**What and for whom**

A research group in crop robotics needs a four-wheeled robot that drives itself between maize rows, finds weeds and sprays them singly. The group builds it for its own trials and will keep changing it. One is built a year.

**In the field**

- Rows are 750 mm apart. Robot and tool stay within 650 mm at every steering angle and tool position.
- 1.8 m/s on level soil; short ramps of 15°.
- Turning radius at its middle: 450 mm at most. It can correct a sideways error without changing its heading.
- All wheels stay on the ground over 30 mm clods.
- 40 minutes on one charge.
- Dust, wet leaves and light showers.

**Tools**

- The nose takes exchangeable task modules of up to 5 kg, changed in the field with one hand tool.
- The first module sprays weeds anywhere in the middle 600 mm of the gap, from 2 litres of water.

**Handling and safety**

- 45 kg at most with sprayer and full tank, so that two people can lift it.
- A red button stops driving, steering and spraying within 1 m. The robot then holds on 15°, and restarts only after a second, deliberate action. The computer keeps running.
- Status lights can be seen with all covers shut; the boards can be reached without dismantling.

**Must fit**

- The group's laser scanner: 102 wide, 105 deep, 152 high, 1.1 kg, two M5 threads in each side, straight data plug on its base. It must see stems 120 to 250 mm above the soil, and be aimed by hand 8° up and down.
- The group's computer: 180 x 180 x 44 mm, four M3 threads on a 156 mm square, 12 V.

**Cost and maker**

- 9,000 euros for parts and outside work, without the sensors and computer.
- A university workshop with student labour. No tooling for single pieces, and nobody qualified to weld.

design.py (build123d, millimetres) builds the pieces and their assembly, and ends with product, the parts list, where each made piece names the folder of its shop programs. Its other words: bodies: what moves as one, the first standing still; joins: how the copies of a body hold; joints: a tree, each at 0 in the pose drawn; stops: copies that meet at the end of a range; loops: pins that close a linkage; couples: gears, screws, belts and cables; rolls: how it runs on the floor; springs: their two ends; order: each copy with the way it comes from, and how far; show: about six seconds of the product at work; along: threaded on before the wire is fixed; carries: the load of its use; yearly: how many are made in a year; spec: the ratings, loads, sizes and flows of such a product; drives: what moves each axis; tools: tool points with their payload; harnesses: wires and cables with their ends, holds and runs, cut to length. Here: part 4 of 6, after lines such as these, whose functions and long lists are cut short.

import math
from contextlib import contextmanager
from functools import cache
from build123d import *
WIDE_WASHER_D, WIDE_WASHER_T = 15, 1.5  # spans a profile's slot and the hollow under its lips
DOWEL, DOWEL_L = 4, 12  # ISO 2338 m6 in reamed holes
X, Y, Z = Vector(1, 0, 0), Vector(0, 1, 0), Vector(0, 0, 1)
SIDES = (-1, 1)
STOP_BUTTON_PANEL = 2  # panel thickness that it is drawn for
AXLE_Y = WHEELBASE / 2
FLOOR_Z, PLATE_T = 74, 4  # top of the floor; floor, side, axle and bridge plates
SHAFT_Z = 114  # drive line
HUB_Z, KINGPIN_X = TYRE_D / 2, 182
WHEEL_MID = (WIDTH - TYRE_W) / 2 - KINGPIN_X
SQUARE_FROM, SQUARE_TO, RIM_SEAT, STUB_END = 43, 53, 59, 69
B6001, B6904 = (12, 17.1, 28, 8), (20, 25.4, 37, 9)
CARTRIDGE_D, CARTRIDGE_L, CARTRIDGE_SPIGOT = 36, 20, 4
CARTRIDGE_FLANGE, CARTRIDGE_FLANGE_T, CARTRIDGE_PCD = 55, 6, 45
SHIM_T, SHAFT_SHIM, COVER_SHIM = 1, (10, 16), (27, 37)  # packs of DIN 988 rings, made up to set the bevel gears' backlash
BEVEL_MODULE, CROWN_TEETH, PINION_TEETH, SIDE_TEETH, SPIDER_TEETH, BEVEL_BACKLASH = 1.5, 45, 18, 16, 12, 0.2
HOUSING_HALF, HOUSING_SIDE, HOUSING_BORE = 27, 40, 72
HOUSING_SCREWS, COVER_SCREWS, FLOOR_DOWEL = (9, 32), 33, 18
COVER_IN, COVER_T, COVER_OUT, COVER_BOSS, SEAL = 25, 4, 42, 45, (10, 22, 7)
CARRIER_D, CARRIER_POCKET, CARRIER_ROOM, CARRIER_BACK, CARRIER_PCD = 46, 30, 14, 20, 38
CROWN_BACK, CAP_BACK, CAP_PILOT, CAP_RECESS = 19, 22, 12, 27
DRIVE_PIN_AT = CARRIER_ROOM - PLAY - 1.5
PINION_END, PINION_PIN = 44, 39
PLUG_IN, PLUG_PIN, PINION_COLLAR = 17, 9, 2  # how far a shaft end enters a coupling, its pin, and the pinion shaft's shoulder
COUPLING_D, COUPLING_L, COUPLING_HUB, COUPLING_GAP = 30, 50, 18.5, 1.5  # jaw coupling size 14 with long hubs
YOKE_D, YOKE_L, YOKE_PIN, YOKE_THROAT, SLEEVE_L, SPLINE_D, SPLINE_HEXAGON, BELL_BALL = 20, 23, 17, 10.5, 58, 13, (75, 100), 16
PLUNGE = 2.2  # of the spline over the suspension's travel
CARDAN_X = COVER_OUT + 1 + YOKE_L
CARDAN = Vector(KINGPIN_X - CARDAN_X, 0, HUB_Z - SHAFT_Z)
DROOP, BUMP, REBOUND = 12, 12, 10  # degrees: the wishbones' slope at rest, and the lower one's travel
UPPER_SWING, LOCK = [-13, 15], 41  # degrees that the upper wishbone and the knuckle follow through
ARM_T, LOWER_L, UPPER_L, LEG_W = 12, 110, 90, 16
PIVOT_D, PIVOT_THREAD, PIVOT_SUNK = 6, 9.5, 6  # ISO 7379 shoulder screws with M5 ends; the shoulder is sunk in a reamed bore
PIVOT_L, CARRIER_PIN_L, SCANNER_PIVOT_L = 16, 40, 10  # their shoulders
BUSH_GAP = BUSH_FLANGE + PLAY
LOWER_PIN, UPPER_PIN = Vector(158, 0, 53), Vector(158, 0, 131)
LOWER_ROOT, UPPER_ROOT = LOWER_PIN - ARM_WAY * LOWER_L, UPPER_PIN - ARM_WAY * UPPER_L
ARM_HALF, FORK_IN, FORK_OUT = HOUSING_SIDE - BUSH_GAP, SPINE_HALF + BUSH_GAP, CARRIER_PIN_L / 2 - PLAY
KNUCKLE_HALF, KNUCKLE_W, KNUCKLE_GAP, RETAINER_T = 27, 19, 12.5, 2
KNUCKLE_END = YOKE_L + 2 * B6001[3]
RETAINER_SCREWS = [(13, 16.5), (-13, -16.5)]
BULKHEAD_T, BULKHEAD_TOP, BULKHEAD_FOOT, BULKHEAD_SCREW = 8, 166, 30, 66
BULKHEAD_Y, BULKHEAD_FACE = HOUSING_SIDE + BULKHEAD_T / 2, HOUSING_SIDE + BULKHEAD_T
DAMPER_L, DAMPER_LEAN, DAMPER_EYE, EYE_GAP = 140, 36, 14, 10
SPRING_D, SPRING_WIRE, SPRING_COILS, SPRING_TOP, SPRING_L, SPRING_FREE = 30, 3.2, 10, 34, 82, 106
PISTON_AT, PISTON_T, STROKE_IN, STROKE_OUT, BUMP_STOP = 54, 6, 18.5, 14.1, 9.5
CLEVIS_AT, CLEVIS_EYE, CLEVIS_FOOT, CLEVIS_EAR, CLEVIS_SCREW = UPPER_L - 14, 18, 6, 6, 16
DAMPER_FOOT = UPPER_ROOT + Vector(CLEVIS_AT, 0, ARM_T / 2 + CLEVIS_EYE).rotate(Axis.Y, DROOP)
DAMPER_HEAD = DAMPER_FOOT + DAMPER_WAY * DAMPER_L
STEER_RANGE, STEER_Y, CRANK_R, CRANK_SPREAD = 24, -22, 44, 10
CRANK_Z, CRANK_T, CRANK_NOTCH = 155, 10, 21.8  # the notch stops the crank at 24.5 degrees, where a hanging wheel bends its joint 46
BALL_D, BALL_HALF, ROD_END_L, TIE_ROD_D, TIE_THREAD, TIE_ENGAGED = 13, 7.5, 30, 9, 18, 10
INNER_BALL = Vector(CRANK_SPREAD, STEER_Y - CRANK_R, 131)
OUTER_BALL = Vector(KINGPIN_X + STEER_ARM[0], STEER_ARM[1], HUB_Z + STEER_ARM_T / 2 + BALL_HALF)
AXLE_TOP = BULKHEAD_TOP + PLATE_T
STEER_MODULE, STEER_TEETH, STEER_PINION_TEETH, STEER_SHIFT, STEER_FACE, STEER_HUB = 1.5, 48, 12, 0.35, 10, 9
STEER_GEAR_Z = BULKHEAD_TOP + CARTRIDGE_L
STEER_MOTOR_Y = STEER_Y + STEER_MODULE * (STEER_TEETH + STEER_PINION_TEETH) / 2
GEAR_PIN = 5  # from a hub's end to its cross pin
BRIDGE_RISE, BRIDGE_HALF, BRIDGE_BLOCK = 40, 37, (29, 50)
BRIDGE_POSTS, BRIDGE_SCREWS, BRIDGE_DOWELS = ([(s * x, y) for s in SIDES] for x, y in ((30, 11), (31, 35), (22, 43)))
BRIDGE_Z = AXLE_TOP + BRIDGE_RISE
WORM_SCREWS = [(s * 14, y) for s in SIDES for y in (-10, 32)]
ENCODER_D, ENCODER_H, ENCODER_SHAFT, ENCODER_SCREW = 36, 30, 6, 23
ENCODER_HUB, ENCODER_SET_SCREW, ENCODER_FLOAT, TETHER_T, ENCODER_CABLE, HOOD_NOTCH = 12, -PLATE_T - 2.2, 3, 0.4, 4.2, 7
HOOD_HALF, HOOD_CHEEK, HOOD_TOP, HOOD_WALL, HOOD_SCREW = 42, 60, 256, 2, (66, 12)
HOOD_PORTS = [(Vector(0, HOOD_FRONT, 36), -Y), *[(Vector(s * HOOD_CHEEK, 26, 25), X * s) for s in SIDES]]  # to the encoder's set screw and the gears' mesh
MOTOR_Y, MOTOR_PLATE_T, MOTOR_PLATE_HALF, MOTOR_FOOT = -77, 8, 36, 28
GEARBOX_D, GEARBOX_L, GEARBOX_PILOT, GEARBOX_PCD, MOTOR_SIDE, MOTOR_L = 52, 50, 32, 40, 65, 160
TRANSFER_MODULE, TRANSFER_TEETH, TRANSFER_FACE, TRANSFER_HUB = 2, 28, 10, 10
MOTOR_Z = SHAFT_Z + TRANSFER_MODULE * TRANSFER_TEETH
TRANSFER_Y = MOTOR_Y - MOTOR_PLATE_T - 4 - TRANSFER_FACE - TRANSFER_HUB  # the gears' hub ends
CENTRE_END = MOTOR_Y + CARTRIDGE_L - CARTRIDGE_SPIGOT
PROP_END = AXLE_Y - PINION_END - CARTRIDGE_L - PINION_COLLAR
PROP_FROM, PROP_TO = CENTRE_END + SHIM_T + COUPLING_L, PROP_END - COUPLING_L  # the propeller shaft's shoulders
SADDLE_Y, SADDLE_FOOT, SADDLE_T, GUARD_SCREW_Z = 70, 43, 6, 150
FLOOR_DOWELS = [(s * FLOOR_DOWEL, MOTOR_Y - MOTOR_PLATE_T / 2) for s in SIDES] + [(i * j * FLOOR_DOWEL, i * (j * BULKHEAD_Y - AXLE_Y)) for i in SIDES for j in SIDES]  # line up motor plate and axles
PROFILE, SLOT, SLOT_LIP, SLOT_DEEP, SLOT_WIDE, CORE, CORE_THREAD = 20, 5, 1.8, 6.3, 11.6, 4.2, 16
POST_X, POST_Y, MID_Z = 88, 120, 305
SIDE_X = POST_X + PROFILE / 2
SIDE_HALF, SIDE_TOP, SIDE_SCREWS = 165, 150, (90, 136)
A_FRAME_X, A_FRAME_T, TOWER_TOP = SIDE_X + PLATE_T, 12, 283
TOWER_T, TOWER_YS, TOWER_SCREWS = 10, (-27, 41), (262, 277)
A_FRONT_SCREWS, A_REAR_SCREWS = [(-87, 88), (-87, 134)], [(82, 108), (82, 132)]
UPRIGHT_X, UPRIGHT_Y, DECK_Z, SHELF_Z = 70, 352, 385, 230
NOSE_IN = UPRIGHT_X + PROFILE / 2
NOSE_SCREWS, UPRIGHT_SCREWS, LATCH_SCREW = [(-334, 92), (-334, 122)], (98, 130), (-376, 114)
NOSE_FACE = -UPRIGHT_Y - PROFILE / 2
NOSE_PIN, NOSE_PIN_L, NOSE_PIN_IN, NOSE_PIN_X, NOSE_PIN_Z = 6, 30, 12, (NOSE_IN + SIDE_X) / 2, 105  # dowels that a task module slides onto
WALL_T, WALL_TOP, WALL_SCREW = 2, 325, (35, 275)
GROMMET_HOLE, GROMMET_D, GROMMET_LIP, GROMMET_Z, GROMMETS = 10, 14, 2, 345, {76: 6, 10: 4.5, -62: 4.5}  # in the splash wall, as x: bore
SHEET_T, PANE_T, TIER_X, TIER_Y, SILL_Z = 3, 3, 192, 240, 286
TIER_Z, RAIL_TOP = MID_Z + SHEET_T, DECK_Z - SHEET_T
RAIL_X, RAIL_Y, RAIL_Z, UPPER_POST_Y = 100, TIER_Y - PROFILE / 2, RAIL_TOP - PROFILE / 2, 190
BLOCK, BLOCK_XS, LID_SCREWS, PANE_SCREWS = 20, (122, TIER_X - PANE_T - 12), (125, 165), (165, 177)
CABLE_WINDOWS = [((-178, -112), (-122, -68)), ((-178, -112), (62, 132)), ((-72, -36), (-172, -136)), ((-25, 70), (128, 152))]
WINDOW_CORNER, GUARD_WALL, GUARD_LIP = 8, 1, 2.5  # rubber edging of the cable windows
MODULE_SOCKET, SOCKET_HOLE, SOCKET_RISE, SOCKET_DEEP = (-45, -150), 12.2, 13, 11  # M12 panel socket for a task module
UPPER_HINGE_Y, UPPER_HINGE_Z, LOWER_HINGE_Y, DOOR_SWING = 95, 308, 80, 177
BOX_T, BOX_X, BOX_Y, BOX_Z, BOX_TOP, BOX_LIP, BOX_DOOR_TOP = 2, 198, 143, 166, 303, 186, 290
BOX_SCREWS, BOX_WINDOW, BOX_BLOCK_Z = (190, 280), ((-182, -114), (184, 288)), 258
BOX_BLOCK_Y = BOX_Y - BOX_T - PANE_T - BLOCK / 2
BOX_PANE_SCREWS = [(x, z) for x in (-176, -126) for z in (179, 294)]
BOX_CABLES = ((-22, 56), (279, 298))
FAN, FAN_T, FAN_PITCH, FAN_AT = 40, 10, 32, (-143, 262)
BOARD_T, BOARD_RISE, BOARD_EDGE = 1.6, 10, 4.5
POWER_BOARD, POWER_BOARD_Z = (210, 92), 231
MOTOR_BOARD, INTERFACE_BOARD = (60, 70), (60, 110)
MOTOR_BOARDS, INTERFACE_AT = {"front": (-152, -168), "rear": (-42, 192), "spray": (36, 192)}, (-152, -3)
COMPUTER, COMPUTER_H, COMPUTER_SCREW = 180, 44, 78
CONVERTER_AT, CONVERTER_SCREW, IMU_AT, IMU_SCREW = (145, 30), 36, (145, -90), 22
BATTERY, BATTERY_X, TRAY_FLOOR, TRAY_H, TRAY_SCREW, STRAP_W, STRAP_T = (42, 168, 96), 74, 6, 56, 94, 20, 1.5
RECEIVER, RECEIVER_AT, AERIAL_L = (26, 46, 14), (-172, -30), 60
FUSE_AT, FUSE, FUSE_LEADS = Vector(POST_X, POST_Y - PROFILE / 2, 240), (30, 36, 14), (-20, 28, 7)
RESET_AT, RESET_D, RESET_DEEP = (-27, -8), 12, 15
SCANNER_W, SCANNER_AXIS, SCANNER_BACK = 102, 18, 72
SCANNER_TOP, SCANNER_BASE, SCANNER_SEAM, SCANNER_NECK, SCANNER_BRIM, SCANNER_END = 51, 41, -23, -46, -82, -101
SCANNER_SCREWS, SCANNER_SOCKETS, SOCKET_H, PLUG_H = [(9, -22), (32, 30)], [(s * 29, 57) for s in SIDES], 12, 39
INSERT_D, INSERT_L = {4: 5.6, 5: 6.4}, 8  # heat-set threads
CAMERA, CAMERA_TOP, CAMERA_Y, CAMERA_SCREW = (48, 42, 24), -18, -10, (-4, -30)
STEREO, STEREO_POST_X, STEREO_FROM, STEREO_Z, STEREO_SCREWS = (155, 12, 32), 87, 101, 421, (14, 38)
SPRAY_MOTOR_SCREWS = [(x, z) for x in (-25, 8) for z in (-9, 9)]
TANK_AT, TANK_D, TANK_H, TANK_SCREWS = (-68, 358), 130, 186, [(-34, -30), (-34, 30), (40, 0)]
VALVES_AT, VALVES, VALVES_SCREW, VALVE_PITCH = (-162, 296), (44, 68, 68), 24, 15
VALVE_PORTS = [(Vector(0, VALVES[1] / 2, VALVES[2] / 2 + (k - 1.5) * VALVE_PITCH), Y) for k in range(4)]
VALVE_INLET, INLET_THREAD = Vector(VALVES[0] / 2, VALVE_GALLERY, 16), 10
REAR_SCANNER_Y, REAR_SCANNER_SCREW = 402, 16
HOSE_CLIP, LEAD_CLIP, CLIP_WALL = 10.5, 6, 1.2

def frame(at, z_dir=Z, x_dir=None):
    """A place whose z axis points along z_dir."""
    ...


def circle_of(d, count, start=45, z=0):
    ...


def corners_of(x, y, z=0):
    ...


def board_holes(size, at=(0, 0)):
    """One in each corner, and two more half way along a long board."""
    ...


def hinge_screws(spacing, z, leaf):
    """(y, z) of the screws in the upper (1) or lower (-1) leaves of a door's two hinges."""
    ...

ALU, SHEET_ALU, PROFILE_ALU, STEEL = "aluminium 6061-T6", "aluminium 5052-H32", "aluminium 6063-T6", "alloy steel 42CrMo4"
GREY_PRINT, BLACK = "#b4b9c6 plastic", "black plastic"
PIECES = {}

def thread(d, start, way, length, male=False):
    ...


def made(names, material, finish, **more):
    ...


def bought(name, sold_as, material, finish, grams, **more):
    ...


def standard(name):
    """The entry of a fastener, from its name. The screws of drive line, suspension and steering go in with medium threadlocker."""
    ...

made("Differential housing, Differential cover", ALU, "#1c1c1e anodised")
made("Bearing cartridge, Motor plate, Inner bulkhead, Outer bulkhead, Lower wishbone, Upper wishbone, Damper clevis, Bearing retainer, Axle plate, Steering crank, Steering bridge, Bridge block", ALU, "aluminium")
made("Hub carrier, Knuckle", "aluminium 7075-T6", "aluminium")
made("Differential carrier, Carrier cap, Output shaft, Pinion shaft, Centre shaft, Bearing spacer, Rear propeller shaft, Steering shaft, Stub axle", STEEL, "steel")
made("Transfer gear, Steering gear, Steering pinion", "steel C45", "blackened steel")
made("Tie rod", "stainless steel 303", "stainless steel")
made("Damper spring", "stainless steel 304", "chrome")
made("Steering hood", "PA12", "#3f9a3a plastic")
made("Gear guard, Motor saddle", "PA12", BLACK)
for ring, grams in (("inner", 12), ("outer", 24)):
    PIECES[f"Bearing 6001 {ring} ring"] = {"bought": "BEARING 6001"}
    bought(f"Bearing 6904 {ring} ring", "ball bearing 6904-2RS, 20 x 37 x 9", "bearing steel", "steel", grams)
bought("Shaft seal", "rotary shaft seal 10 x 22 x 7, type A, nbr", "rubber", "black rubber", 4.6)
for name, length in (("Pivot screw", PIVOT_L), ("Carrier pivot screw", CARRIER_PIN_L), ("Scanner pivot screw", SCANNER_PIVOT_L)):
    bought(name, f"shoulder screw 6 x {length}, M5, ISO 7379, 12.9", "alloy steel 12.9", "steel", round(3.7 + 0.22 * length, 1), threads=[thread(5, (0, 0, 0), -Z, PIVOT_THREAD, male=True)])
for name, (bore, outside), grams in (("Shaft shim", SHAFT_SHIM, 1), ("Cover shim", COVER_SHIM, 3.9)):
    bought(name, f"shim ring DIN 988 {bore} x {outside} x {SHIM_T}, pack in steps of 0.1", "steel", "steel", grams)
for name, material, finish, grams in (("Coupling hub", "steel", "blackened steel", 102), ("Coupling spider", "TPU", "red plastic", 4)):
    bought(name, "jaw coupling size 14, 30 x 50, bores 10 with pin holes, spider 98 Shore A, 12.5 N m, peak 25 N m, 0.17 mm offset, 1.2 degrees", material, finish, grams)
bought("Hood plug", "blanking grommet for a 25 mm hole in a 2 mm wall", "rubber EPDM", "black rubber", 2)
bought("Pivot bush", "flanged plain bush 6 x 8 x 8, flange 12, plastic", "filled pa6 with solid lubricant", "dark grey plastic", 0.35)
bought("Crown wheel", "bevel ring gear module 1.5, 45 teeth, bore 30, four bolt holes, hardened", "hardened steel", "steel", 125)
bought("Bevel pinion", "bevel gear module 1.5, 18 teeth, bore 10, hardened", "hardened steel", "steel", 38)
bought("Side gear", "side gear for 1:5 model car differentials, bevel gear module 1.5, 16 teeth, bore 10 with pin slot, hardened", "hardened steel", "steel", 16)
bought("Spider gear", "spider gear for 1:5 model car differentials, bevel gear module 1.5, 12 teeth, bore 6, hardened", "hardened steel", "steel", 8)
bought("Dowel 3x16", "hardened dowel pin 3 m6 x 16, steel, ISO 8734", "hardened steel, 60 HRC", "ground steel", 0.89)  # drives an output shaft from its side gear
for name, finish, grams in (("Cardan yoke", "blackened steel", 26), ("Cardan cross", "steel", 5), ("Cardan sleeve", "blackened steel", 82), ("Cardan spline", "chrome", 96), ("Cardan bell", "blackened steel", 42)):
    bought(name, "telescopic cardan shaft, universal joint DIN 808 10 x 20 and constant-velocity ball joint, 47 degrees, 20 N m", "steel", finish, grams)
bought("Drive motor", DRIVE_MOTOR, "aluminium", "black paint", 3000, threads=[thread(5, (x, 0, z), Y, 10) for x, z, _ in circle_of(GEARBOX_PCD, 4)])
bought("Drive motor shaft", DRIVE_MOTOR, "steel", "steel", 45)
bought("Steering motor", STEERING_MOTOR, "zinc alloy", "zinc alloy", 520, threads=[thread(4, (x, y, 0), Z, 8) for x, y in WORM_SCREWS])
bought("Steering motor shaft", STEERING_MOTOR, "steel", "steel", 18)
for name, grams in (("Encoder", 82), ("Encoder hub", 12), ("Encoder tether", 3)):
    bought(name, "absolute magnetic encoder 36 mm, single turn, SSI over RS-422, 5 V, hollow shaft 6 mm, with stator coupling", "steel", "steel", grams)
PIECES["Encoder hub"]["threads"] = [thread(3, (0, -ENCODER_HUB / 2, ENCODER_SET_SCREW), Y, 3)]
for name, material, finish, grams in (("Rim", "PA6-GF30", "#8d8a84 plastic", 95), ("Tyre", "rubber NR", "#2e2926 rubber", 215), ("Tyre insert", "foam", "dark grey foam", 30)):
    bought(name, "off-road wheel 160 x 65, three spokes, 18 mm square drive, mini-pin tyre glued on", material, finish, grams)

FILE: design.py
for name, finish, grams in (("Damper body", "aluminium", 55), ("Damper collar", "#a8402a paint", 9), ("Damper rod", "black paint", 38)):
    bought(name, "oil damper 140 mm between 6 mm eyes, 32 mm stroke, with preload collar", "aluminium", finish, grams)
for name, male in (("Damper body", True), ("Damper collar", False)):
    PIECES[name]["threads"] = [thread(20, (0, 0, -SPRING_TOP), Z, 7, male)]
bought("Damper seat", "slotted spring seat 32 mm with bump stop, for a 6 mm rod", "PA6", BLACK, 4)
ROD_END = "female rod end M6, bore 5, wide-angle ball, 30 degrees"
bought("Rod end", ROD_END, "zinc steel", "zinc steel", 15, threads=[thread(6, (ROD_END_L, 0, 0), -X, TIE_ENGAGED + 3)])
bought("Rod end ball", ROD_END, "bearing steel", "chrome", 7)


made("Floor, Side plate, A-frame, Tower plate, Short spacer, Long spacer, Nose block", ALU, "aluminium")
made("Post, Front upright, Rear upright, Left nose angle, Right nose angle", PROFILE_ALU, "aluminium")
made("End wall, Splash wall", SHEET_ALU, "aluminium")
for bore in sorted(set(GROMMETS.values())):
    bought(f"Grommet {bore}", f"rubber grommet, bore {bore}, for a {GROMMET_HOLE} mm hole in {WALL_T} mm sheet", "rubber EPDM", "black rubber", 0.7, flexible=True)
for size in (4, 5):
    bought(f"Wide washer M{size}", f"large washer {size + 0.3} x {WIDE_WASHER_D} x {WIDE_WASHER_T}", "steel", "zinc steel", 1.9)
made("Module latch", "PETG", GREY_PRINT)
bought("Slot nut", "T-slot nut for profile, slot 5, M4, drop-in with ball, steel", "mild steel", "zinc steel", 2.4, threads=[thread(4, (0, 0, 0.8), -Z, 4.5)])


made("Mid deck, Deck, Lower box, Pane clamp", SHEET_ALU, "aluminium")
made("Upper post, Cross rail, Deck rail", PROFILE_ALU, "aluminium")
made("Left lid, Right lid, End pane, Valve pane, Socket pane, Upper door, Lower door, Fan pane, Vent pane", "acrylic", "clear")
made("Corner block, Door block, Stop box", "PA12", GREY_PRINT)
made("Battery tray", "PA12", BLACK)
made("Power board, Motor board, Interface board", "FR4", "green plastic")
for name, grams in (("Hinge fixed leaf", 16), ("Hinge moving leaf", 12)):
    bought(name, "butt hinge 76 x 30 x 1.2, steel", "zinc steel", "zinc steel", grams)
bought("Fan", "axial fan 40 x 40 x 10 with dust mesh, 24 V 1.2 W", "pbt, glass-filled", "#4a4644 plastic", 18)
bought("Computer", "fanless mini-ITX computer, 12 V 45 W, WLAN, two Ethernet and six USB ports", "aluminium", "dark grey paint", 1450, threads=[thread(3, p, Z, 8) for p in corners_of(COMPUTER_SCREW, COMPUTER_SCREW)])
bought("Converter", "DC-DC converter 24 V to 12 V, 6 A, potted", "aluminium", "aluminium", 190)
bought("Inertial unit", "nine-axis inertial measurement unit, USB, 5 V", "aluminium", "#d9731a paint", 35)
bought("Battery", "lithium polymer battery 6S 22.2 V 10 Ah, with protection board, thermistor and XT90 socket", "lithium polymer", "#5a4a9a plastic", 1380)
bought("Fuse holder", "splashproof blade fuse holder with AWG10 leads and fuse 40 A, 32 V", "PA6", BLACK, 28)
bought("Battery strap", "hook-and-loop strap 20 x 350", "fabric", "black fabric", 8)
for name, finish, grams in (("Main switch", BLACK, 85), ("Main switch key", "red plastic", 10)):
    bought(name, "battery isolator switch 48 V 100 A, red key, M5 studs", "pa6", finish, grams)
made("Stop gasket", "rubber EPDM", "black rubber")
bought("Reset button", "push button 12 mm, IP67, momentary, 1 NO, 36 V 2 A, with leads", "stainless steel", "stainless steel", 9, threads=[thread(12, (0, 0, 0), -Z, RESET_DEEP, male=True)])
bought("Panel nut", "panel nut M12 x 1, 15 across", "brass", "nickel", 2, threads=[thread(12, (0, 0, 0), Z, 3)])
bought("Module socket", "M12 A-coded panel socket, 8 poles, IP67, with leads", "brass", "nickel", 18, threads=[thread(12, (0, 0, 0), -Z, SOCKET_DEEP, male=True), thread(12, (0, 0, SOCKET_RISE), -Z, 9)])
bought("Module plug", "M12 A-coded plug, 8 poles, angled, moulded on its cable", "TPU", BLACK, 16, threads=[thread(12, (0, 0, 0), -Z, 8, male=True)])
bought("Service socket", "D-sub panel socket, 25 poles, with leads", "nickel steel", "nickel", 14)
bought("Radio receiver", "2.4 GHz receiver for a hand-held remote, 5 V, serial output with failsafe, self-adhesive", "ABS", BLACK, 16)
STOP_BUTTON = "emergency stop button 22 mm, 30 mm head, twist release, 1 NC"
bought("Stop button body", STOP_BUTTON, "pa6", "yellow plastic", 14, threads=[{"male": True, "d": 22, "pitch": 1.5, "from": [0, 0, -13], "to": [0, 0, -0.5]}])
bought("Stop button head", STOP_BUTTON, "pa6", "red plastic", 9)
bought("Stop button nut", STOP_BUTTON, "pa6", "grey plastic", 4, threads=[{"male": False, "d": 22, "pitch": 1.5, "from": [0, 0, -STOP_BUTTON_PANEL - 6], "to": [0, 0, -STOP_BUTTON_PANEL]}])
bought("Stop button contacts", STOP_BUTTON, "pa6", "grey plastic", 17)


made("Left scanner lever, Right scanner lever, Left cheek, Right cheek, Left tilt link, Right tilt link", "PETG", GREY_PRINT)
made("Camera holder, Boom stay", "PA12", GREY_PRINT)
made("Left stereo post, Right stereo post", "PA12", BLACK)
made("Cross bar, Boom post", PROFILE_ALU, "aluminium")
made("Boom", PROFILE_ALU, "aluminium")
made("Bridge plate", ALU, "aluminium")
made("Scanner tie bar", "stainless steel 303", "stainless steel")
made("Lamp plate, Post cover", SHEET_ALU, "aluminium")
SCANNER = "laser scanner 270 degrees, 20 m, 50 Hz, Ethernet, 10.8 to 30 V, 10 W"
bought("Scanner case", SCANNER, "aluminium", "#2b8fe0 paint", 720, threads=[thread(5, (s * SCANNER_W / 2, y, z), X * -s, 9) for s in SIDES for y, z in SCANNER_SCREWS])
for name, material, finish, grams in (("Scanner base", "aluminium", "#3a3632 paint", 180), ("Scanner hood", "PC", "black paint", 195), ("Scanner display", "PC", "light grey plastic", 5)):
    bought(name, SCANNER, material, finish, grams)
bought("Scanner plug", "M12 D-coded Ethernet plug, straight, moulded on its cable", "TPU", "yellow plastic", 16, threads=[thread(12, (0, 0, 0), -Z, 8, male=True)])
bought("Scanner supply plug", "M12 A-coded plug, angled, moulded on its cable", "TPU", "grey plastic", 16, threads=PIECES["Scanner plug"]["threads"])
PIECES["Scanner base"]["threads"] = [thread(12, (*at, SCANNER_TOP + 3), Z, 9) for at in SCANNER_SOCKETS]
for name, material, finish, grams in (("Lamp", "aluminium", "dark grey paint", 24), ("Lamp lens", "acrylic", "chrome", 2)):
    bought(name, "LED spot lamp 24 V 3 W with driver and leads", material, finish, grams)
bought("Boom plug", "ribbed plug for square tube 15 x 15 x 2", "LDPE", "light grey plastic", 1.5)
for size, outside in INSERT_D.items():
    bought(f"Thread insert M{size}", f"knurled brass bush M{size}, {outside} x {INSERT_L}, melted in", "brass", "brass", 0.85, threads=[thread(size, (0, 0, 0), Z, INSERT_L)])
bought("Thumb screw", "knurled thumb screw DIN 464 M4 x 20", "steel", "zinc steel", 7, threads=[thread(4, (0, 0, 0), Z, 20, male=True)])
bought("Boom camera", "USB fisheye camera 5 V, 48 x 42 x 24", "ABS", BLACK, 60, threads=[thread(3, (s * CAMERA[0] / 2, *CAMERA_SCREW), X * -s, 6) for s in SIDES])
STEREO_CAMERA = "USB stereo depth camera 5 V, 155 x 32 x 12"
bought("Stereo camera", STEREO_CAMERA, "aluminium", "aluminium", 95, threads=[thread(3, (x, 0, 0), -Y, 6) for x in STEREO_SCREWS])
bought("Stereo glass", STEREO_CAMERA, "glass", "#0c1210 paint", 10)


made("Spray frame, Nozzle block, Spray pinion", "PA12", "white plastic")
made("Rack", "acetal (POM)", "white plastic")
made("Spray bar", PROFILE_ALU, "aluminium")
made("Tail shelf", ALU, "aluminium")
SPRAY_MOTOR = "worm gear motor 24 V 60 rpm, 0.28 N m, 46 x 32, shaft 6 mm, with magnetic encoder, SSI over RS-422"
bought("Spray motor motor", SPRAY_MOTOR, "nickel steel", "nickel", 52)
bought("Spray motor encoder", SPRAY_MOTOR, "PA6", BLACK, 3)
bought("Spray motor tags", SPRAY_MOTOR, "brass", "brass", 0.22)
bought("Spray motor gearbox", SPRAY_MOTOR, "zinc alloy", "zinc alloy", 95, threads=[thread(3, (x, y, 0), -Z, 5) for x, y in SPRAY_MOTOR_SCREWS])
bought("Spray motor shaft", SPRAY_MOTOR, "steel", "steel", 8.6)
bought("Nozzle", "flat-fan spray nozzle 110 degrees, size 01, 0.4 l/min at 3 bar, with push-in elbow for 4 mm hose", "PA6", "white plastic", 5)
bought("Tank", "spray tank 2 l with vented cap, M5 inserts and push-in outlet for 6 mm hose", "HDPE", "#27c06a plastic", 340, threads=[thread(5, (x, y, 0), Z, 9) for x, y in TANK_SCREWS])
bought("Tank cap", PIECES["Tank"]["bought"], "PP", BLACK, 12)
bought("Pump", "diaphragm pump 24 V 20 W, 2 l/min, 3 bar, with pressure switch and push-in ports for 6 mm hose", "PP", BLACK, 380)
bought("Valve block", "manifold with four solenoid valves for water, 24 V 2.4 W each, inlet M10 x 1, outlets M5", "PPS", "#2c3330 plastic", 420,
       threads=[thread(4, (0, s * VALVES_SCREW, 0), Z, 9) for s in SIDES] + [thread(5, at, -way, 5) for at, way in VALVE_PORTS] + [thread(INLET_THREAD, VALVE_INLET, -X, 8)])
bought("Inlet fitting", "straight plastic push-in connector, M10 x 1, for 6 mm hose", "acetal", "white plastic", 4, threads=[thread(INLET_THREAD, (0, 0, 0), -Z, 6, male=True)])
bought("Hose fitting", "straight plastic push-in connector, M5, for 4 mm hose", "acetal", "white plastic", 2, threads=[thread(5, (0, 0, 0), -Z, 4, male=True)])
bought("Rear scanner", "laser scanner 270 degrees, 10 m, 15 Hz, Ethernet, 9 to 28 V, 4 W", "aluminium", "dark grey paint", 250, threads=[thread(3, (0, s * REAR_SCANNER_SCREW, 0), -Z, 6) for s in SIDES])


bought("Tie mount", "self-adhesive base for cable ties, 19 x 19", "PA6", "white plastic", 0.8)
for name, size in (("Hose clip", HOSE_CLIP), ("Cable clip", LEAD_CLIP)):
    bought(name, f"self-adhesive releasable cable clip for {size:.0f} mm, 19 x 19", "PA6", "white plastic", 1.2)


# ---------------------------------------------------------------- placing: every copy with its body, its joins and its step of assembly
PLACES, BODIES, ORDER = {}, {"chassis": []}, [[]]
JOINS, JOINTS, LOOPS, COUPLES, STOPS, SPRINGS, DRIVES, WHEELS = [], [], [], [], [], [], [], []


def rounded(vector):
    return [round(v, 4) + 0.0 for v in vector]


class Site:
    """A sub-assembly's own frame. Places, points and ways given to it are in that frame."""

    def __init__(self, place=Location()):
        self.place = place

    def at(self, place):
        return Site(self.place * place)

    def point(self, p=(0, 0, 0)):
        return rounded((self.place * Pos(Vector(p))).position)

    def way(self, v):
        return rounded((self.place * Pos(Vector(v))).position - self.place.position)

    def copy(self, piece, place=Location(), body="chassis"):
        if piece not in PIECES:
            standard(piece)
        PLACES.setdefault(piece, []).append(self.place * place)
        name = f"{piece}-{len(PLACES[piece])}"
        BODIES.setdefault(body, []).append(name)
        return name

    def step(self, names, way=Z, travel=40):
        ORDER[-1].append({"put": list(names), "from": self.way(way), "travel": round(travel)} if ORDER[-1] else {"put": list(names)})
        return names

    def put(self, piece, place=Location(), way=Z, travel=40, body="chassis", **joins):
        """One copy, coming from way. press= and glue= name the copy that it is joined to."""
        name = self.copy(piece, place, body)
        self.step([name], way, travel)
        JOINS.extend([name, other, kind] for kind, other in joins.items())
        return name

    def unit(self, parts, place=Location(), way=Z, travel=40):
        """The parts of one bought unit, as {piece: body}."""
        return self.step([self.copy(piece, place, body) for piece, body in parts.items()], way, travel)

    def screws(self, piece, points, way=Z, body="chassis", beyond=2):
        """Screws or nuts that seat at the points and come from way."""
        length = float(piece.rpartition("x")[2]) if "x" in piece else 10
        return self.step([self.copy(piece, frame(p, way), body) for p in points], way, length + beyond)

    def wide_screws(self, d, length, points, way):
        """Button screws through a profile, on washers that span its slot."""
        self.screws(f"Wide washer M{d}", points, way)
        self.screws(f"Button screw M{d}x{length}", [Vector(p) + way * WIDE_WASHER_T for p in points], way)

    def dowels(self, points, way, host):
        """Dowels that come from way, and are driven into host until they end at the points."""
        for p in points:
            self.put(f"Dowel {DOWEL}x{DOWEL_L}", frame(p, -way), way, DOWEL_L + 2, press=host)

    def clinch_nuts(self, d, points, way, sheet):
        JOINS.extend([nut, sheet, "press"] for nut in self.screws(f"Clinch nut M{d}", points, way))

    def melt_in(self, d, at, way, host, body="chassis"):
        """A thread insert that comes from way, and ends flush with the point."""
        self.put(f"Thread insert M{d}", frame(at, -way), way, 12, body, press=host)  # pushed in hot, so that the plastic flows into its knurl

    def cross_pin(self, d, length, at, way, hub, body):
        return self.put(f"Spring pin {d}x{length}", frame(at, way), way, length + 2, body, press=hub)

    def bearing(self, size, place, way, seat, body, on="chassis", travel=20):
        """A ball bearing pressed into its seat; its inner ring turns with body."""
        outer, inner = self.unit({f"Bearing {size} outer ring": on, f"Bearing {size} inner ring": body}, place, way, travel)
        JOINS.append([outer, seat, "press"])
        return inner

    @contextmanager
    def aside(self, name, way=Z, travel=60):
        """What is put inside this block is built on the bench, and then comes from way as one."""
        ORDER.append([])
        yield
        steps = ORDER.pop()
        first = not ORDER[-1]
        ORDER[-1].append({"group": name, "steps": steps})
        ORDER[-1].append({"put": ["@" + name]} if first else {"put": ["@" + name], "from": self.way(way), "travel": travel})

    def joint(self, name, on, at, axis, kind="hinge", moves=None, **more):
        JOINTS.append({"name": name, "type": kind, "on": on, "moves": moves or name, "at": self.point(at), "axis": self.way(axis), **more})

    def loop(self, a, b, at, axis, **more):
        LOOPS.append({"between": [a, b], "at": self.point(at), "axis": self.way(axis), **more})


def coming(piece):
    """The name that the next copy of a piece will have."""
    return f"{piece}-{len(PLACES.get(piece, [])) + 1}"


ROBOT, AXLE_HUBS = Site(), {}
ENDS = {"front": ROBOT, "rear": ROBOT.at(Rot(0, 0, 180))}  # the rear end is the front end turned round
AXLES = {end: site.at(Pos(0, -AXLE_Y, 0)) for end, site in ENDS.items()}


def fit_cartridge(site, body):
    """A bearing cartridge on z = 0 of the site. Gives its inner rings; the far one stands on a sleeve while the shaft is pressed through."""
    cartridge = site.put("Bearing cartridge", travel=25)
    first = site.bearing(6001, Pos(0, 0, -CARTRIDGE_SPIGOT), -Z, cartridge, body)
    site.put("Bearing spacer", Pos(0, 0, B6001[3] - CARTRIDGE_SPIGOT), travel=20, body=body)
    return [first, site.bearing(6001, Pos(0, 0, CARTRIDGE_L - CARTRIDGE_SPIGOT - B6001[3]), Z, cartridge, body)]


def fit_coupling(start, way):
    """A jaw coupling from y = start rearward. It comes from way, and is pinned to the shaft that is there. Gives its free hub."""
    site = ROBOT.at(frame((0, start, SHAFT_Z), Y))
    hubs = [site.copy("Coupling hub", place, "drive") for place in (Location(), Pos(0, 0, COUPLING_L) * Rot(0, 180, 0))]
    ROBOT.step([*hubs, site.copy("Coupling spider", body="drive")], way, PLUG_IN + 3)
    on, free = hubs if way.Y > 0 else hubs[::-1]
    site.cross_pin(3, COUPLING_D, (0, 0, PLUG_PIN if way.Y > 0 else COUPLING_L - PLUG_PIN), -X, on, "drive")
    return free


def press_all(rings, shaft):
    JOINS.extend([ring, shaft, "press"] for ring in rings)


def fit_differential(end):
    site, cage = AXLES[end].at(Pos(0, 0, SHAFT_Z)), f"{end} differential"
    outputs = {s: f"{corner_name(end, s)} output" for s in SIDES}
    along = {s: frame((0, 0, 0), X * s, Y) for s in SIDES}
    site.joint(cage, "chassis", (0, 0, 0), X)

    def fit_output(s):
        with site.aside(outputs[s], -X, 80):
            shaft = site.put("Output shaft", along[s], body=outputs[s])
            site.put("Dowel 3x16", frame((s * DRIVE_PIN_AT, -8, 0), Y), Y, 20, outputs[s], press=shaft)  # a light fit; the slot of the side gear shuts it in
        site.joint(outputs[s], cage, (s * COVER_IN, 0, 0), X)

    housing = site.put("Differential housing")
    with site.aside(cage, -X, 100):
        carrier = site.put("Differential carrier", along[1], body=cage)
        fit_output(1)
        gears = {1: site.put("Side gear", along[1], -X, 35, outputs[1])}
        spiders = []
        for k, s in enumerate(SIDES, 1):
            spiders.append(site.put("Spider gear", frame((0, 0, 0), Y * s) * Rot(0, 0, 180 / SPIDER_TEETH), -X, 30, f"{end} spider {k}"))
            site.joint(f"{end} spider {k}", cage, (0, s * 12, 0), Y * s)
            COUPLES.append({"follows": f"{end} spider {k}", "drive": outputs[1], "ratio": -SIDE_TEETH / SPIDER_TEETH, "between": [spiders[-1], gears[1]]})
        site.put("Dowel 6x45", frame((0, -22.5, 0), Y), Y, 50, cage)
        site.screws("Set screw M4x4", [(-7, CARRIER_PCD / 2, 0)], -X, cage, beyond=10)
        gears[-1] = site.put("Side gear", along[-1], -X, 20, outputs[-1])
        COUPLES.append({"follows": outputs[-1], "drive": f"{end} spider 1", "ratio": SPIDER_TEETH / SIDE_TEETH, "between": [gears[-1], spiders[0]]})
        fit_output(-1)
        crown = site.put("Crown wheel", along[-1], -X, 50, cage)
        cap = site.put("Carrier cap", along[-1], -X, 50, cage)
        site.at(along[-1]).screws("Button screw M4x14", circle_of(CARRIER_PCD, 4, 0, CAP_BACK), body=cage)
        for s, journal in ((-1, cap), (1, carrier)):
            _, inner = site.unit({"Bearing 6904 outer ring": "chassis", "Bearing 6904 inner ring": cage}, along[s] * Pos(0, 0, COVER_IN), X * s, 35)
            press_all([inner], journal)
    for s in SIDES:
        side = site.at(along[s])
        side.put("Cover shim", Pos(0, 0, COVER_IN + B6904[3]), travel=25)
        cover = side.put("Differential cover", travel=35)
        side.screws("Cap screw M4x12", corners_of(COVER_SCREWS, COVER_SCREWS, HOUSING_HALF + COVER_T))
        side.put("Shaft seal", frame((0, 0, COVER_OUT), -Z), travel=25, press=cover)  # its rubber case and lip are drawn as squeezed
    for piece, turn in (("Inner bulkhead", 0), ("Outer bulkhead", 180)):
        side = site.at(Rot(0, 0, turn))
        side.dowels([(0, HOUSING_SIDE + DOWEL_L / 2, s * HOUSING_SCREWS[1]) for s in SIDES], Y, housing)
        plate = side.put(piece, Pos(0, HOUSING_SIDE, -SHAFT_Z), Y, 20)
        side.screws("Cap screw M5x16", [(x, BULKHEAD_FACE, z) for x, z, _ in corners_of(*HOUSING_SCREWS)], Y)
        bushes = side.step([side.copy("Pivot bush", frame((s * p.X, HOUSING_SIDE, p.Z - SHAFT_Z), -Y)) for s in SIDES for p in (LOWER_ROOT, UPPER_ROOT)], -Y, 10)
        press_all(bushes, plate)  # all pivot bushes are sold oversize for H7 holes, and drawn as pressed in
    nose, axis = site.at(frame((0, BULKHEAD_FACE, 0), Y)), frame((0, 0, 0), Y, Z)
    with site.aside(f"{end} pinion", Y, 40):
        rings = fit_cartridge(nose, "drive")
        press_all(rings, site.put("Pinion shaft", axis, Y, 45, "drive"))
        site.put("Shaft shim", axis * Pos(0, 0, PINION_END - SHIM_T), -Y, 25, "drive")
        pinion = site.put("Bevel pinion", axis, -Y, 25, "drive")
        site.cross_pin(3, 20, (0, PINION_PIN, 0), Z, pinion, "drive")
    nose.screws("Cap screw M4x12", circle_of(CARTRIDGE_PCD, 4, z=CARTRIDGE_FLANGE_T))
    COUPLES.append({"follows": cage, "drive": "drive", "ratio": PINION_TEETH / CROWN_TEETH * (1 if end == "front" else -1), "between": [crown, pinion]})


def corner_name(end, side):
    return f"{end} {'left' if (side > 0) == (end == 'front') else 'right'}"


def corner_site(end, side):
    """A wheel's corner, with x pointing out to the wheel."""
    return AXLES[end].at(Rot(0, 0, 0 if side > 0 else 180))


def fit_corner(end, side):
    site, name = corner_site(end, side), corner_name(end, side)
    lower, upper, carrier, knuckle, wheel = (f"{name} {part}" for part in ("suspension", "upper wishbone", "hub carrier", "kingpin", "wheel"))
    inner_cross, sleeve, spline = (f"{name} {part}" for part in ("cross", "half shaft", "spline"))
    hub_at, inner_at, slope = Vector(KINGPIN_X, 0, HUB_Z), Vector(CARDAN_X, 0, SHAFT_Z), CARDAN.normalized()
    hub, across, inboard = site.at(Pos(hub_at)), slope.cross(Y), Y * side

    yokes = [site.copy("Cardan yoke", frame(inner_at, -X), f"{name} output"), site.copy("Cardan bell", frame(hub_at, X), wheel)]
    site.step([*yokes, site.copy("Cardan cross", frame(inner_at, slope), inner_cross), site.copy("Cardan sleeve", frame(inner_at, slope, across), sleeve),
               site.copy("Cardan spline", frame(hub_at, -slope, across), spline)], X, 40)
    site.cross_pin(3, 20, inner_at - X * YOKE_PIN, inboard, yokes[0], f"{name} output")

    with site.aside(carrier, X, 60):
        piece = hub.put("Hub carrier", body=carrier)
        for s in SIDES:
            hub.put("Pivot bush", frame((0, 0, s * (KNUCKLE_HALF + BUSH_GAP)), Z * -s), Z * -s, 10, carrier, press=piece)
    with site.aside(f"{name} knuckle", X, 40):
        turned_over = hub.at(Rot(0 if side > 0 else 180, 0, 0))
        piece = turned_over.put("Knuckle", body=knuckle)
        rings = [hub.bearing(6001, frame((YOKE_L + k * B6001[3], 0, 0), X), X, piece, wheel, knuckle) for k in range(2)]
        turned_over.put("Bearing retainer", frame((KNUCKLE_END, 0, 0), X), X, 10, knuckle)
        turned_over.screws("Button screw M3x8", [(KNUCKLE_END + RETAINER_T, y, z) for y, z in RETAINER_SCREWS], X, knuckle)
        press_all(rings, hub.put("Stub axle", frame((0, 0, 0), X), X, 40, wheel))
    hub.cross_pin(3, 20, (YOKE_PIN, 0, 0), inboard, yokes[1], wheel)
    for s in SIDES:
        hub.put("Pivot screw", frame((0, 0, s * (KNUCKLE_HALF - PIVOT_SUNK)), Z * s), Z * s, 28, knuckle)

    for piece, root, length, body in (("Lower wishbone", LOWER_ROOT, LOWER_L, lower), ("Upper wishbone", UPPER_ROOT, UPPER_L, upper)):
        arm = site.at(Pos(root) * Rot(0, DROOP, 0))
        with site.aside(f"{name} {piece.lower()}", Z if body == upper else -Z, 50):
            wishbone_copy = arm.put(piece, body=body)
            for s in SIDES:
                arm.put("Pivot bush", frame((length, s * FORK_IN, 0), Y * -s), Y * -s, 9, body, press=wishbone_copy)
            if body == upper:
                arm.put("Damper clevis", Pos(CLEVIS_AT, 0, ARM_T / 2), body=body)
                arm.screws("Cap screw M4x16", [(CLEVIS_AT, s * CLEVIS_SCREW, ARM_T / 2 + CLEVIS_FOOT) for s in SIDES], body=body)
        for s in SIDES:
            arm.put("Pivot screw", frame((0, s * (ARM_HALF - PIVOT_SUNK), 0), Y * s), Y * s, 28, body)
        shoulder = X * length - inboard * CARRIER_PIN_L / 2
        arm.put("Carrier pivot screw", frame(shoulder, inboard), inboard, CARRIER_PIN_L + 12, carrier)
        arm.screws("Lock nut M5", [shoulder], -inboard, carrier)

    site.joint(lower, "chassis", LOWER_ROOT, -Y, range=[-REBOUND, BUMP], holds_by="load")  # the ground moves it; it droops when the wheel hangs free
    site.joint(upper, "chassis", UPPER_ROOT, -Y, range=UPPER_SWING)
    site.joint(carrier, lower, LOWER_PIN, -Y)
    site.loop(carrier, upper, UPPER_PIN, Y)
    site.joint(knuckle, carrier, hub_at, Z, range=[-LOCK, LOCK])  # the tie rod turns it 35 degrees as the inner wheel, 28 as the outer
    site.joint(wheel, knuckle, hub_at + X * WHEEL_MID, X * site.way(X)[0])
    site.joint(inner_cross, f"{name} output", inner_at, Y)
    site.joint(sleeve, inner_cross, inner_at, across)
    site.joint(spline, sleeve, inner_at + slope * SLEEVE_L, slope, "slide", range=[-PLUNGE, PLUNGE])
    site.loop(spline, wheel, hub_at, X, type="ball")  # a constant-velocity joint, whose balls carry the torque to the wheel


def fit_steering(end):
    site, crank, rotor = AXLES[end], f"{end} steering", f"{end} steering motor"
    column, mesh = site.at(Pos(0, STEER_Y, 0)), site.at(Pos(0, STEER_MOTOR_Y, 0))
    in_mesh = mesh.at(Rot(0, 0, 180 / STEER_PINION_TEETH))
    with site.aside(crank, Z, 50):
        site.put("Axle plate", Pos(0, 0, BULKHEAD_TOP))
        seat = column.at(Pos(0, 0, AXLE_TOP))
        rings = fit_cartridge(seat, crank)
        seat.screws("Cap screw M4x10", circle_of(CARTRIDGE_PCD, 4, z=CARTRIDGE_FLANGE_T))
        shaft = column.put("Steering shaft", way=-Z, travel=65, body=crank)
        press_all(rings, shaft)
        lever = column.put("Steering crank", Pos(0, 0, CRANK_Z), -Z, 15, crank)
        column.cross_pin(4, 24, (0, 0, CRANK_Z + CRANK_T / 2), X, lever, crank)
        gear = column.put("Steering gear", Pos(0, 0, STEER_GEAR_Z), travel=45, body=crank)
        column.cross_pin(4, 24, (0, 0, STEER_GEAR_Z + GEAR_PIN), X, gear, crank)
        site.screws(f"Standoff M4x{BRIDGE_RISE}", [(x, y, AXLE_TOP) for x, y in BRIDGE_POSTS])
        block = site.put("Bridge block", Pos(0, 0, AXLE_TOP))
        for z, way in ((BULKHEAD_TOP, -Z), (BRIDGE_Z + PLATE_T, Z)):
            site.dowels([(x, y, z) for x, y in BRIDGE_DOWELS], way, block)
        site.screws("Cap screw M4x10", [(x, y, BULKHEAD_TOP) for x, y in BRIDGE_POSTS + BRIDGE_SCREWS], -Z)
        with site.aside(rotor, Z, 50):
            site.put("Steering bridge", Pos(0, 0, BRIDGE_Z))
            motor = mesh.step([mesh.copy("Steering motor", Pos(0, 0, BRIDGE_Z + PLATE_T)), in_mesh.copy("Steering motor shaft", body=rotor)])
            mesh.screws("Button screw M4x10", [(x, y, BRIDGE_Z) for x, y in WORM_SCREWS], -Z)
            pinion = in_mesh.put("Steering pinion", Pos(0, 0, STEER_GEAR_Z), -Z, 25, rotor)
            in_mesh.cross_pin(3, 16, (0, 0, STEER_GEAR_Z + GEAR_PIN), X, pinion, rotor)
        site.screws("Cap screw M4x10", [(x, y, BRIDGE_Z + PLATE_T) for x, y in BRIDGE_POSTS + BRIDGE_SCREWS])
        column.unit({"Encoder": "chassis", "Encoder tether": "chassis", "Encoder hub": crank}, Pos(0, 0, BRIDGE_Z + PLATE_T))
        column.screws("Set screw M3x3", [(0, -ENCODER_HUB / 2, BRIDGE_Z + PLATE_T + ENCODER_SET_SCREW)], -Y, crank, beyond=40)
        column.screws("Button screw M3x6", [(s * ENCODER_SCREW, 0, BRIDGE_Z + PLATE_T + TETHER_T) for s in SIDES])
    site.screws("Cap screw M4x10", corners_of(BULKHEAD_SCREW, BULKHEAD_Y, AXLE_TOP))
    column.joint(crank, "chassis", (0, 0, AXLE_TOP), Z, range=[-STEER_RANGE, STEER_RANGE])
    mesh.joint(rotor, "chassis", (0, 0, BRIDGE_Z), Z)
    COUPLES.append({"follows": rotor, "drive": crank, "ratio": -STEER_TEETH / STEER_PINION_TEETH, "between": [pinion, gear]})
    DRIVES.append({"joint": crank, "by": motor, "rated": 12, "peak": 20, "speed": 90})
    for s in SIDES:
        name = corner_name(end, s)
        inner, outer = (Vector(s * p.X, p.Y, p.Z) for p in (INNER_BALL, OUTER_BALL))
        run, rod = (outer - inner).normalized(), f"{name} tie rod"
        upright = run.cross(Z.cross(run))
        with site.aside(rod, -Y, 40):
            site.put("Tie rod", frame((inner + outer) / 2, run, upright), body=rod)
            for ball, way, body in ((inner, run, crank), (outer, -run, f"{name} kingpin")):
                site.put("Thin nut M6", frame(ball + way * ROD_END_L, way, upright), -way, 16, rod)
                site.step([site.copy("Rod end", frame(ball, upright, way), rod), site.copy("Rod end ball", Pos(ball), body)], -way, 14)
        site.screws("Cap screw M5x25", [inner - Z * BALL_HALF], -Z, crank)
        site.screws("Cap screw M5x25", [outer + Z * BALL_HALF], Z, f"{name} kingpin")
        site.joint(rod, crank, inner, run, "ball")
        site.loop(rod, f"{name} kingpin", outer, Z, type="ball")

def fit_drive():
    site, axis, face = ROBOT, frame((0, 0, SHAFT_Z), Y, Z), MOTOR_Y - MOTOR_PLATE_T
    rotor = ROBOT.at(frame((0, 0, MOTOR_Z), Y, Z) * Rot(0, 0, 180 / TRANSFER_TEETH))
    site.joint("drive", "chassis", (0, MOTOR_Y, SHAFT_Z), Y)
    site.joint("drive motor", "chassis", (0, MOTOR_Y, MOTOR_Z), Y)
    with site.aside("motor unit"):
        plate = site.put("Motor plate", Pos(0, MOTOR_Y, 0))
        seat = site.at(axis * Pos(0, 0, MOTOR_Y))
        rings = fit_cartridge(seat, "drive")
        seat.screws("Cap screw M4x12", circle_of(CARTRIDGE_PCD, 4, z=CARTRIDGE_FLANGE_T))
        press_all(rings, site.put("Centre shaft", axis, -Y, 50, "drive"))
        motor = site.step([site.copy("Drive motor", Pos(0, MOTOR_Y, MOTOR_Z)), rotor.copy("Drive motor shaft", body="drive motor")], Y)
        site.screws("Button screw M5x16", [(x, face, MOTOR_Z + z) for x, z, _ in circle_of(GEARBOX_PCD, 4)], -Y)
        wheel = site.put("Transfer gear", axis * Pos(0, 0, TRANSFER_Y), -Y, 40, "drive")
        site.cross_pin(4, 24, (0, TRANSFER_Y + GEAR_PIN, SHAFT_Z), Z, wheel, "drive")
        pinion = rotor.put("Transfer gear", Pos(0, 0, TRANSFER_Y), -Z, 40, "drive motor")
        rotor.cross_pin(4, 24, (0, 0, TRANSFER_Y + GEAR_PIN), X, pinion, "drive motor")
        AXLE_HUBS["front"] = fit_coupling(-PROP_END, -Y)
        site.put("Shaft shim", axis * Pos(0, 0, CENTRE_END), Y, 20, "drive")
        hub = fit_coupling(CENTRE_END + SHIM_T, Y)
        site.put("Rear propeller shaft", frame((0, 0, SHAFT_Z), Y), Y, 20, "drive")
        site.cross_pin(3, COUPLING_D, (0, PROP_FROM - PLUG_PIN, SHAFT_Z), X, hub, "drive")
        AXLE_HUBS["rear"] = fit_coupling(PROP_TO, Y)
    site.dowels([(*p, FLOOR_Z - PLATE_T) for p in FLOOR_DOWELS[:2]], -Z, plate)
    site.screws("Button screw M5x12", [(s * MOTOR_FOOT, MOTOR_Y - MOTOR_PLATE_T / 2, FLOOR_Z - PLATE_T) for s in SIDES], -Z)
    site.put("Motor saddle", Pos(0, SADDLE_Y, 0), Y, 110)
    site.screws("Cap screw M4x10", [(s * SADDLE_FOOT, SADDLE_Y, FLOOR_Z + SADDLE_T) for s in SIDES])
    site.put("Gear guard", Pos(0, MOTOR_Y, 0), -Y, 90)
    for s in SIDES:
        site.screws("Button screw M4x8", [(s * (MOTOR_PLATE_HALF + 2), MOTOR_Y - MOTOR_PLATE_T / 2, GUARD_SCREW_Z)], X * s)
    COUPLES.append({"follows": "drive motor", "drive": "drive", "ratio": -1, "between": [pinion, wheel]})
    DRIVES.append({"joint": "drive", "by": motor, "rated": 3.1, "peak": 14.5, "speed": 3700, "brake": True})


def fit_axle(end):
    site = AXLES[end]
    with site.aside(f"{end} axle", -Y, 30):
        fit_differential(end)
        for s in SIDES:
            fit_corner(end, s)
        fit_steering(end)
    for s, piece in zip(SIDES, ("Outer bulkhead", "Inner bulkhead")):
        site.dowels([(s * FLOOR_DOWEL, s * BULKHEAD_Y, FLOOR_Z - PLATE_T)], -Z, f"{piece}-{len(PLACES[piece])}")
    site.screws("Button screw M5x12", corners_of(BULKHEAD_FOOT, BULKHEAD_Y, FLOOR_Z - PLATE_T), -Z)
    site.cross_pin(3, COUPLING_D, (0, AXLE_Y - PROP_END + PLUG_PIN, SHAFT_Z), X, AXLE_HUBS[end], "drive")
    hood = site.put("Steering hood", Pos(0, 0, AXLE_TOP), travel=95)
    site.screws("Button screw M4x8", [(s * HOOD_SCREW[0], HOOD_SCREW[1], AXLE_TOP + PLATE_T) for s in SIDES])
    for at, out in HOOD_PORTS:
        site.put("Hood plug", frame(at + Z * AXLE_TOP, out), out, 6, snap=hood)


def fit_wheel(end, side):
    name, outward = corner_name(end, side), corner_site(end, side).way(X)[0]
    hub = ROBOT.at(frame(corner_site(end, side).point((KINGPIN_X, 0, HUB_Z)), X * outward, Y if end == "front" else -Y))
    _, tyre, _ = hub.step([hub.copy(piece, Pos(0, 0, z), f"{name} wheel") for piece, z in (("Rim", 0), ("Tyre", WHEEL_MID), ("Tyre insert", WHEEL_MID))], travel=75)
    hub.screws("Lock nut M8", [(0, 0, RIM_SEAT)], body=f"{name} wheel")
    WHEELS.append([f"{name} wheel", tyre])


def slot_nuts(site, points, face, run, travel, body="chassis"):
    """Slot nuts under points on a profile's face; they slide in from the end that run points to."""
    site.step([site.copy("Slot nut", frame(Vector(p) - face * SLOT_LIP, face, run), body) for p in points], run, travel)


def on_side(x, thickness, side):
    """The place of a plate that is drawn flat and stands along the robot, its inner face at x."""
    return frame((x if side > 0 else -x - thickness, 0, 0), X, Y)


def fit_frame():
    for s in SIDES:
        ROBOT.step([ROBOT.copy("Post", Pos(s * POST_X, j * POST_Y, FLOOR_Z)) for j in SIDES])
        ROBOT.screws("Button screw M5x16", [(s * POST_X, j * POST_Y, FLOOR_Z - PLATE_T) for j in SIDES], -Z)
        points = [Vector(s * SIDE_X, j * POST_Y, z) for j in SIDES for z in SIDE_SCREWS]
        slot_nuts(ROBOT, points, X * s, Z, MID_Z - FLOOR_Z)
        ROBOT.put("Side plate", on_side(SIDE_X, PLATE_T, s), X * s)
        ROBOT.screws("Washer screw M4x10", [p + X * s * PLATE_T for p in points], X * s)
    for end, site in ENDS.items():
        for s in SIDES:
            with site.aside(f"{corner_name(end, s)} upright"):
                site.put(f"{end.capitalize()} upright", Pos(s * UPRIGHT_X, -UPRIGHT_Y, FLOOR_Z))
                block = site.put("Nose block", on_side(NOSE_IN, SIDE_X - NOSE_IN, s), X * s)
                site.put(f"Dowel {NOSE_PIN}x{NOSE_PIN_L}", frame((s * NOSE_PIN_X, NOSE_FACE + NOSE_PIN_IN, NOSE_PIN_Z), -Y), -Y, press=block)
                site.wide_screws(4, 35, [(s * (NOSE_IN - PROFILE), -UPRIGHT_Y, z) for z in UPRIGHT_SCREWS], X * -s)
                site.put("Left nose angle" if s > 0 else "Right nose angle", way=X * s)
                site.screws("Cap screw M4x16", [(s * A_FRAME_X, y, z) for y, z in NOSE_SCREWS], X * s)
                site.put("Module latch", on_side(A_FRAME_X, PLATE_T, s) * Pos(*LATCH_SCREW), X * s)
                site.screws("Cap screw M4x16", [(s * (A_FRAME_X + PLATE_T), *LATCH_SCREW)], X * s)
            site.screws("Button screw M5x16", [(s * UPRIGHT_X, -UPRIGHT_Y, FLOOR_Z - PLATE_T)], -Z)


def fit_tower(end):
    """Two cross plates with the dampers between them, then the A-frames from above."""
    site, wall = AXLES[end], TOWER_YS[0] + TOWER_T
    with site.aside(f"{end} tower", Z, 150):
        site.put("Tower plate", frame((0, wall, 0), -Y))
        site.put("End wall", frame((0, wall + WALL_T, 0), -Y), Y)
        site.screws("Button screw M4x10", [(s * WALL_SCREW[0], wall + WALL_T, WALL_SCREW[1]) for s in SIDES], Y)
        heads = [Vector(s * DAMPER_HEAD.X, 0, DAMPER_HEAD.Z) for s in SIDES]
        site.screws("Cap screw M6x90", [p + Y * TOWER_YS[0] for p in heads], -Y)
        site.step([site.copy("Short spacer", frame(p + Y * wall, Y)) for p in heads], Y, 85)
        for s in SIDES:
            corner, name = corner_site(end, s), corner_name(end, s)
            damper, body, rod = corner.at(Pos(DAMPER_HEAD) * Rot(0, -DAMPER_LEAN, 0)), f"{name} damper", f"{name} damper rod"
            with site.aside(body, Y, 85):
                cylinder, _, piston = damper.unit({"Damper body": body, "Damper collar": body, "Damper rod": rod})  # the collar sets the ride height; drawn as set
                spring = damper.put("Damper spring", Pos(0, 0, -SPRING_TOP - SPRING_L), -Z, 120)
                buffer = damper.copy("Damper seat", body=rod)
                ORDER[-1].append({"put": [buffer], "path": [damper.way(Z * 2.2), damper.way(X * 35)]})
            corner.joint(body, "chassis", DAMPER_HEAD, Y)
            damper.joint(rod, body, (0, 0, -PISTON_AT), Z, "slide", range=[-STROKE_OUT, STROKE_IN])
            corner.loop(rod, f"{name} upper wishbone", DAMPER_FOOT, Y)
            SPRINGS.append({"copy": spring, "from": [body, damper.point((0, 0, -SPRING_TOP))], "to": [rod, damper.point((0, 0, -SPRING_TOP - SPRING_L))]})
            STOPS.extend({"joint": f"{name} suspension", "at": at, "between": [copy, cylinder]} for at, copy in ((-REBOUND, piston), (BUMP, buffer)))
        site.step([site.copy("Long spacer", frame(p + Y * EYE_GAP / 2, Y)) for p in heads], Y, 65)
        site.put("Tower plate", frame((0, TOWER_YS[1] + TOWER_T, 0), -Y), Y)
        site.screws("Lock nut M6", [p + Y * (TOWER_YS[1] + TOWER_T) for p in heads], Y)
    for s in SIDES:
        foot, ear, arm = Vector(s * DAMPER_FOOT.X, 0, DAMPER_FOOT.Z), Y * (EYE_GAP / 2 + CLEVIS_EAR), f"{corner_name(end, s)} upper wishbone"
        site.screws("Cap screw M6x30", [foot - ear], -Y, arm)
        site.screws("Lock nut M6", [foot + ear], Y, arm)
        face = s * (A_FRAME_X + A_FRAME_T)
        site.put("A-frame", on_side(A_FRAME_X, A_FRAME_T, s), Z, 250)
        site.screws("Cap screw M4x20", [(face, y + TOWER_T / 2, z) for y in TOWER_YS for z in TOWER_SCREWS], X * s)
        site.screws("Cap screw M4x25", [(face, y, z) for y, z in A_FRONT_SCREWS], X * s)
        site.screws("Cap screw M4x16", [(face, y, z) for y, z in A_REAR_SCREWS], X * s)


def fit_board(site, piece, size, sheet):
    """A board on standoffs, on a sheet whose face is z = 0 of the site."""
    holes = board_holes(size)
    site.screws(f"Standoff M3x{BOARD_RISE}", holes)
    site.screws("Button screw M3x6", [(x, y, -sheet) for x, y in holes], -Z)
    site.put(piece, Pos(0, 0, BOARD_RISE), travel=20)
    site.screws("Button screw M3x6", [(x, y, BOARD_RISE + BOARD_T) for x, y in holes], beyond=size[0] / 3)


def fit_edging(site, kind, window, sheet):
    """Lines a window, given as (xs, ys), in a sheet that lies on z = 0 of the site."""
    width, height = (high - low for low, high in window)
    name, length = f"{kind} {width}x{height}", round(2 * (width + height) - (8 - 2 * math.pi) * WINDOW_CORNER)
    bought(name, f"rubber grommet strip for {sheet} mm sheet, {length} long", "rubber", "black rubber", round(0.012 * length, 1), flexible=True)
    site.put(name, Pos(*(sum(ends) / 2 for ends in window)), travel=15)  # a cut length, pushed onto the edge all round; drawn as a closed ring


def fit_battery():
    site = ROBOT.at(Pos(BATTERY_X, 0, FLOOR_Z))
    site.put("Battery tray", travel=100)
    site.screws("Cap screw M4x10", [(0, s * TRAY_SCREW, TRAY_FLOOR) for s in SIDES])
    battery = site.put("Battery", Pos(0, 0, TRAY_FLOOR), travel=80)
    ORDER[-1].append({"put": [site.copy("Battery strap")], "in_place": "wound"})
    JOINS.append(["Battery strap-1", battery, "tie"])  # drawn tight round tray and battery, and closed by its hooks
    slot_nuts(ROBOT, [FUSE_AT], -Y, Z, 80)
    ROBOT.put("Fuse holder", frame(FUSE_AT, -Y), -Y, 20)
    ROBOT.screws("Washer screw M4x8", [FUSE_AT - Y * 2], -Y)


def fit_lower_box():
    points, inside = [Vector(-SIDE_X, s * POST_Y, z) for s in SIDES for z in BOX_SCREWS], BOX_Y - BOX_T - PANE_T
    slot_nuts(ROBOT, points, -X, Z, 130)
    with ROBOT.aside("lower box", -X, 120):
        box = ROBOT.put("Lower box")
        ROBOT.clinch_nuts(3, [(BOX_T - BOX_X, y, z) for y, z in hinge_screws(LOWER_HINGE_Y, BOX_LIP, -1)], X, box)
        fit_edging(ROBOT.at(on_side(SIDE_X, BOX_T, -1)), "Box edge guard", BOX_CABLES, BOX_T)
        fit_board(ROBOT.at(frame((-SIDE_X - BOX_T, 0, POWER_BOARD_Z), -X, -Y)), "Power board", POWER_BOARD, BOX_T)
        for piece, s in (("Fan pane", -1), ("Vent pane", 1)):
            pane = ROBOT.put(piece, frame((0, s * inside + PANE_T * (s > 0), 0), -Y), Z, 140)
            ROBOT.screws("Button screw M3x10", [(x, s * BOX_Y, z) for x, z in BOX_PANE_SCREWS], Y * s)
            ROBOT.screws("Lock nut M3", [(x, s * inside, z) for x, z in BOX_PANE_SCREWS], Y * -s)
            block = ROBOT.put("Door block", Pos(PANE_T + BLOCK / 2 - BOX_X, s * BOX_BLOCK_Y, BOX_BLOCK_Z), -X, 30, glue=pane)
            ROBOT.melt_in(4, (PANE_T - BOX_X, s * BOX_BLOCK_Y, BOX_BLOCK_Z), -X, block)
        ROBOT.put("Radio receiver", Pos(*RECEIVER_AT, BOX_Z + BOX_T), glue=box)
        fan = ROBOT.at(frame((FAN_AT[0], -inside, FAN_AT[1]), Y))
        fan.put("Fan", travel=15)
        fan.screws("Button screw M3x20", corners_of(FAN_PITCH / 2, FAN_PITCH / 2, -PANE_T), -Z)
        fan.screws("Lock nut M3", corners_of(FAN_PITCH / 2, FAN_PITCH / 2, FAN_T))
    ROBOT.screws("Washer screw M4x8", [p - X * BOX_T for p in points], -X)


def fit_tier():
    with ROBOT.aside("upper tier", Z, 60):
        ROBOT.put("Mid deck", Pos(0, 0, MID_Z))
        for window in CABLE_WINDOWS:
            fit_edging(ROBOT.at(Pos(0, 0, MID_Z)), "Edge guard", window, SHEET_T)
        ROBOT.step([ROBOT.copy("Upper post", Pos(p)) for p in corners_of(RAIL_X, UPPER_POST_Y, TIER_Z)])
        ROBOT.screws("Button screw M5x16", corners_of(RAIL_X, UPPER_POST_Y, MID_Z), -Z)
        blocks = [Vector(p) for x in BLOCK_XS for p in corners_of(x, TIER_Y - BLOCK / 2, MID_Z)]
        ROBOT.step([ROBOT.copy("Corner block", Pos(p + Z * (SHEET_T + BLOCK / 2))) for p in blocks])
        ROBOT.screws("Tapping screw 2.9x9.5", blocks, -Z)
        for at in MOTOR_BOARDS.values():
            fit_board(ROBOT.at(Pos(*at, TIER_Z)), "Motor board", MOTOR_BOARD, SHEET_T)
        fit_board(ROBOT.at(Pos(*INTERFACE_AT, TIER_Z)), "Interface board", INTERFACE_BOARD, SHEET_T)
        ROBOT.put("Computer", Pos(0, 0, TIER_Z))
        ROBOT.screws("Button screw M3x8", corners_of(COMPUTER_SCREW, COMPUTER_SCREW, MID_Z), -Z)
        for piece, (x, y), pitch in (("Converter", CONVERTER_AT, CONVERTER_SCREW), ("Inertial unit", IMU_AT, IMU_SCREW)):
            ROBOT.put(piece, Pos(x, y, TIER_Z))
            ROBOT.screws("Button screw M3x6", [(x, y + s * pitch, TIER_Z + SHEET_T) for s in SIDES])
    ROBOT.screws("Button screw M5x16", corners_of(POST_X, POST_Y, TIER_Z))
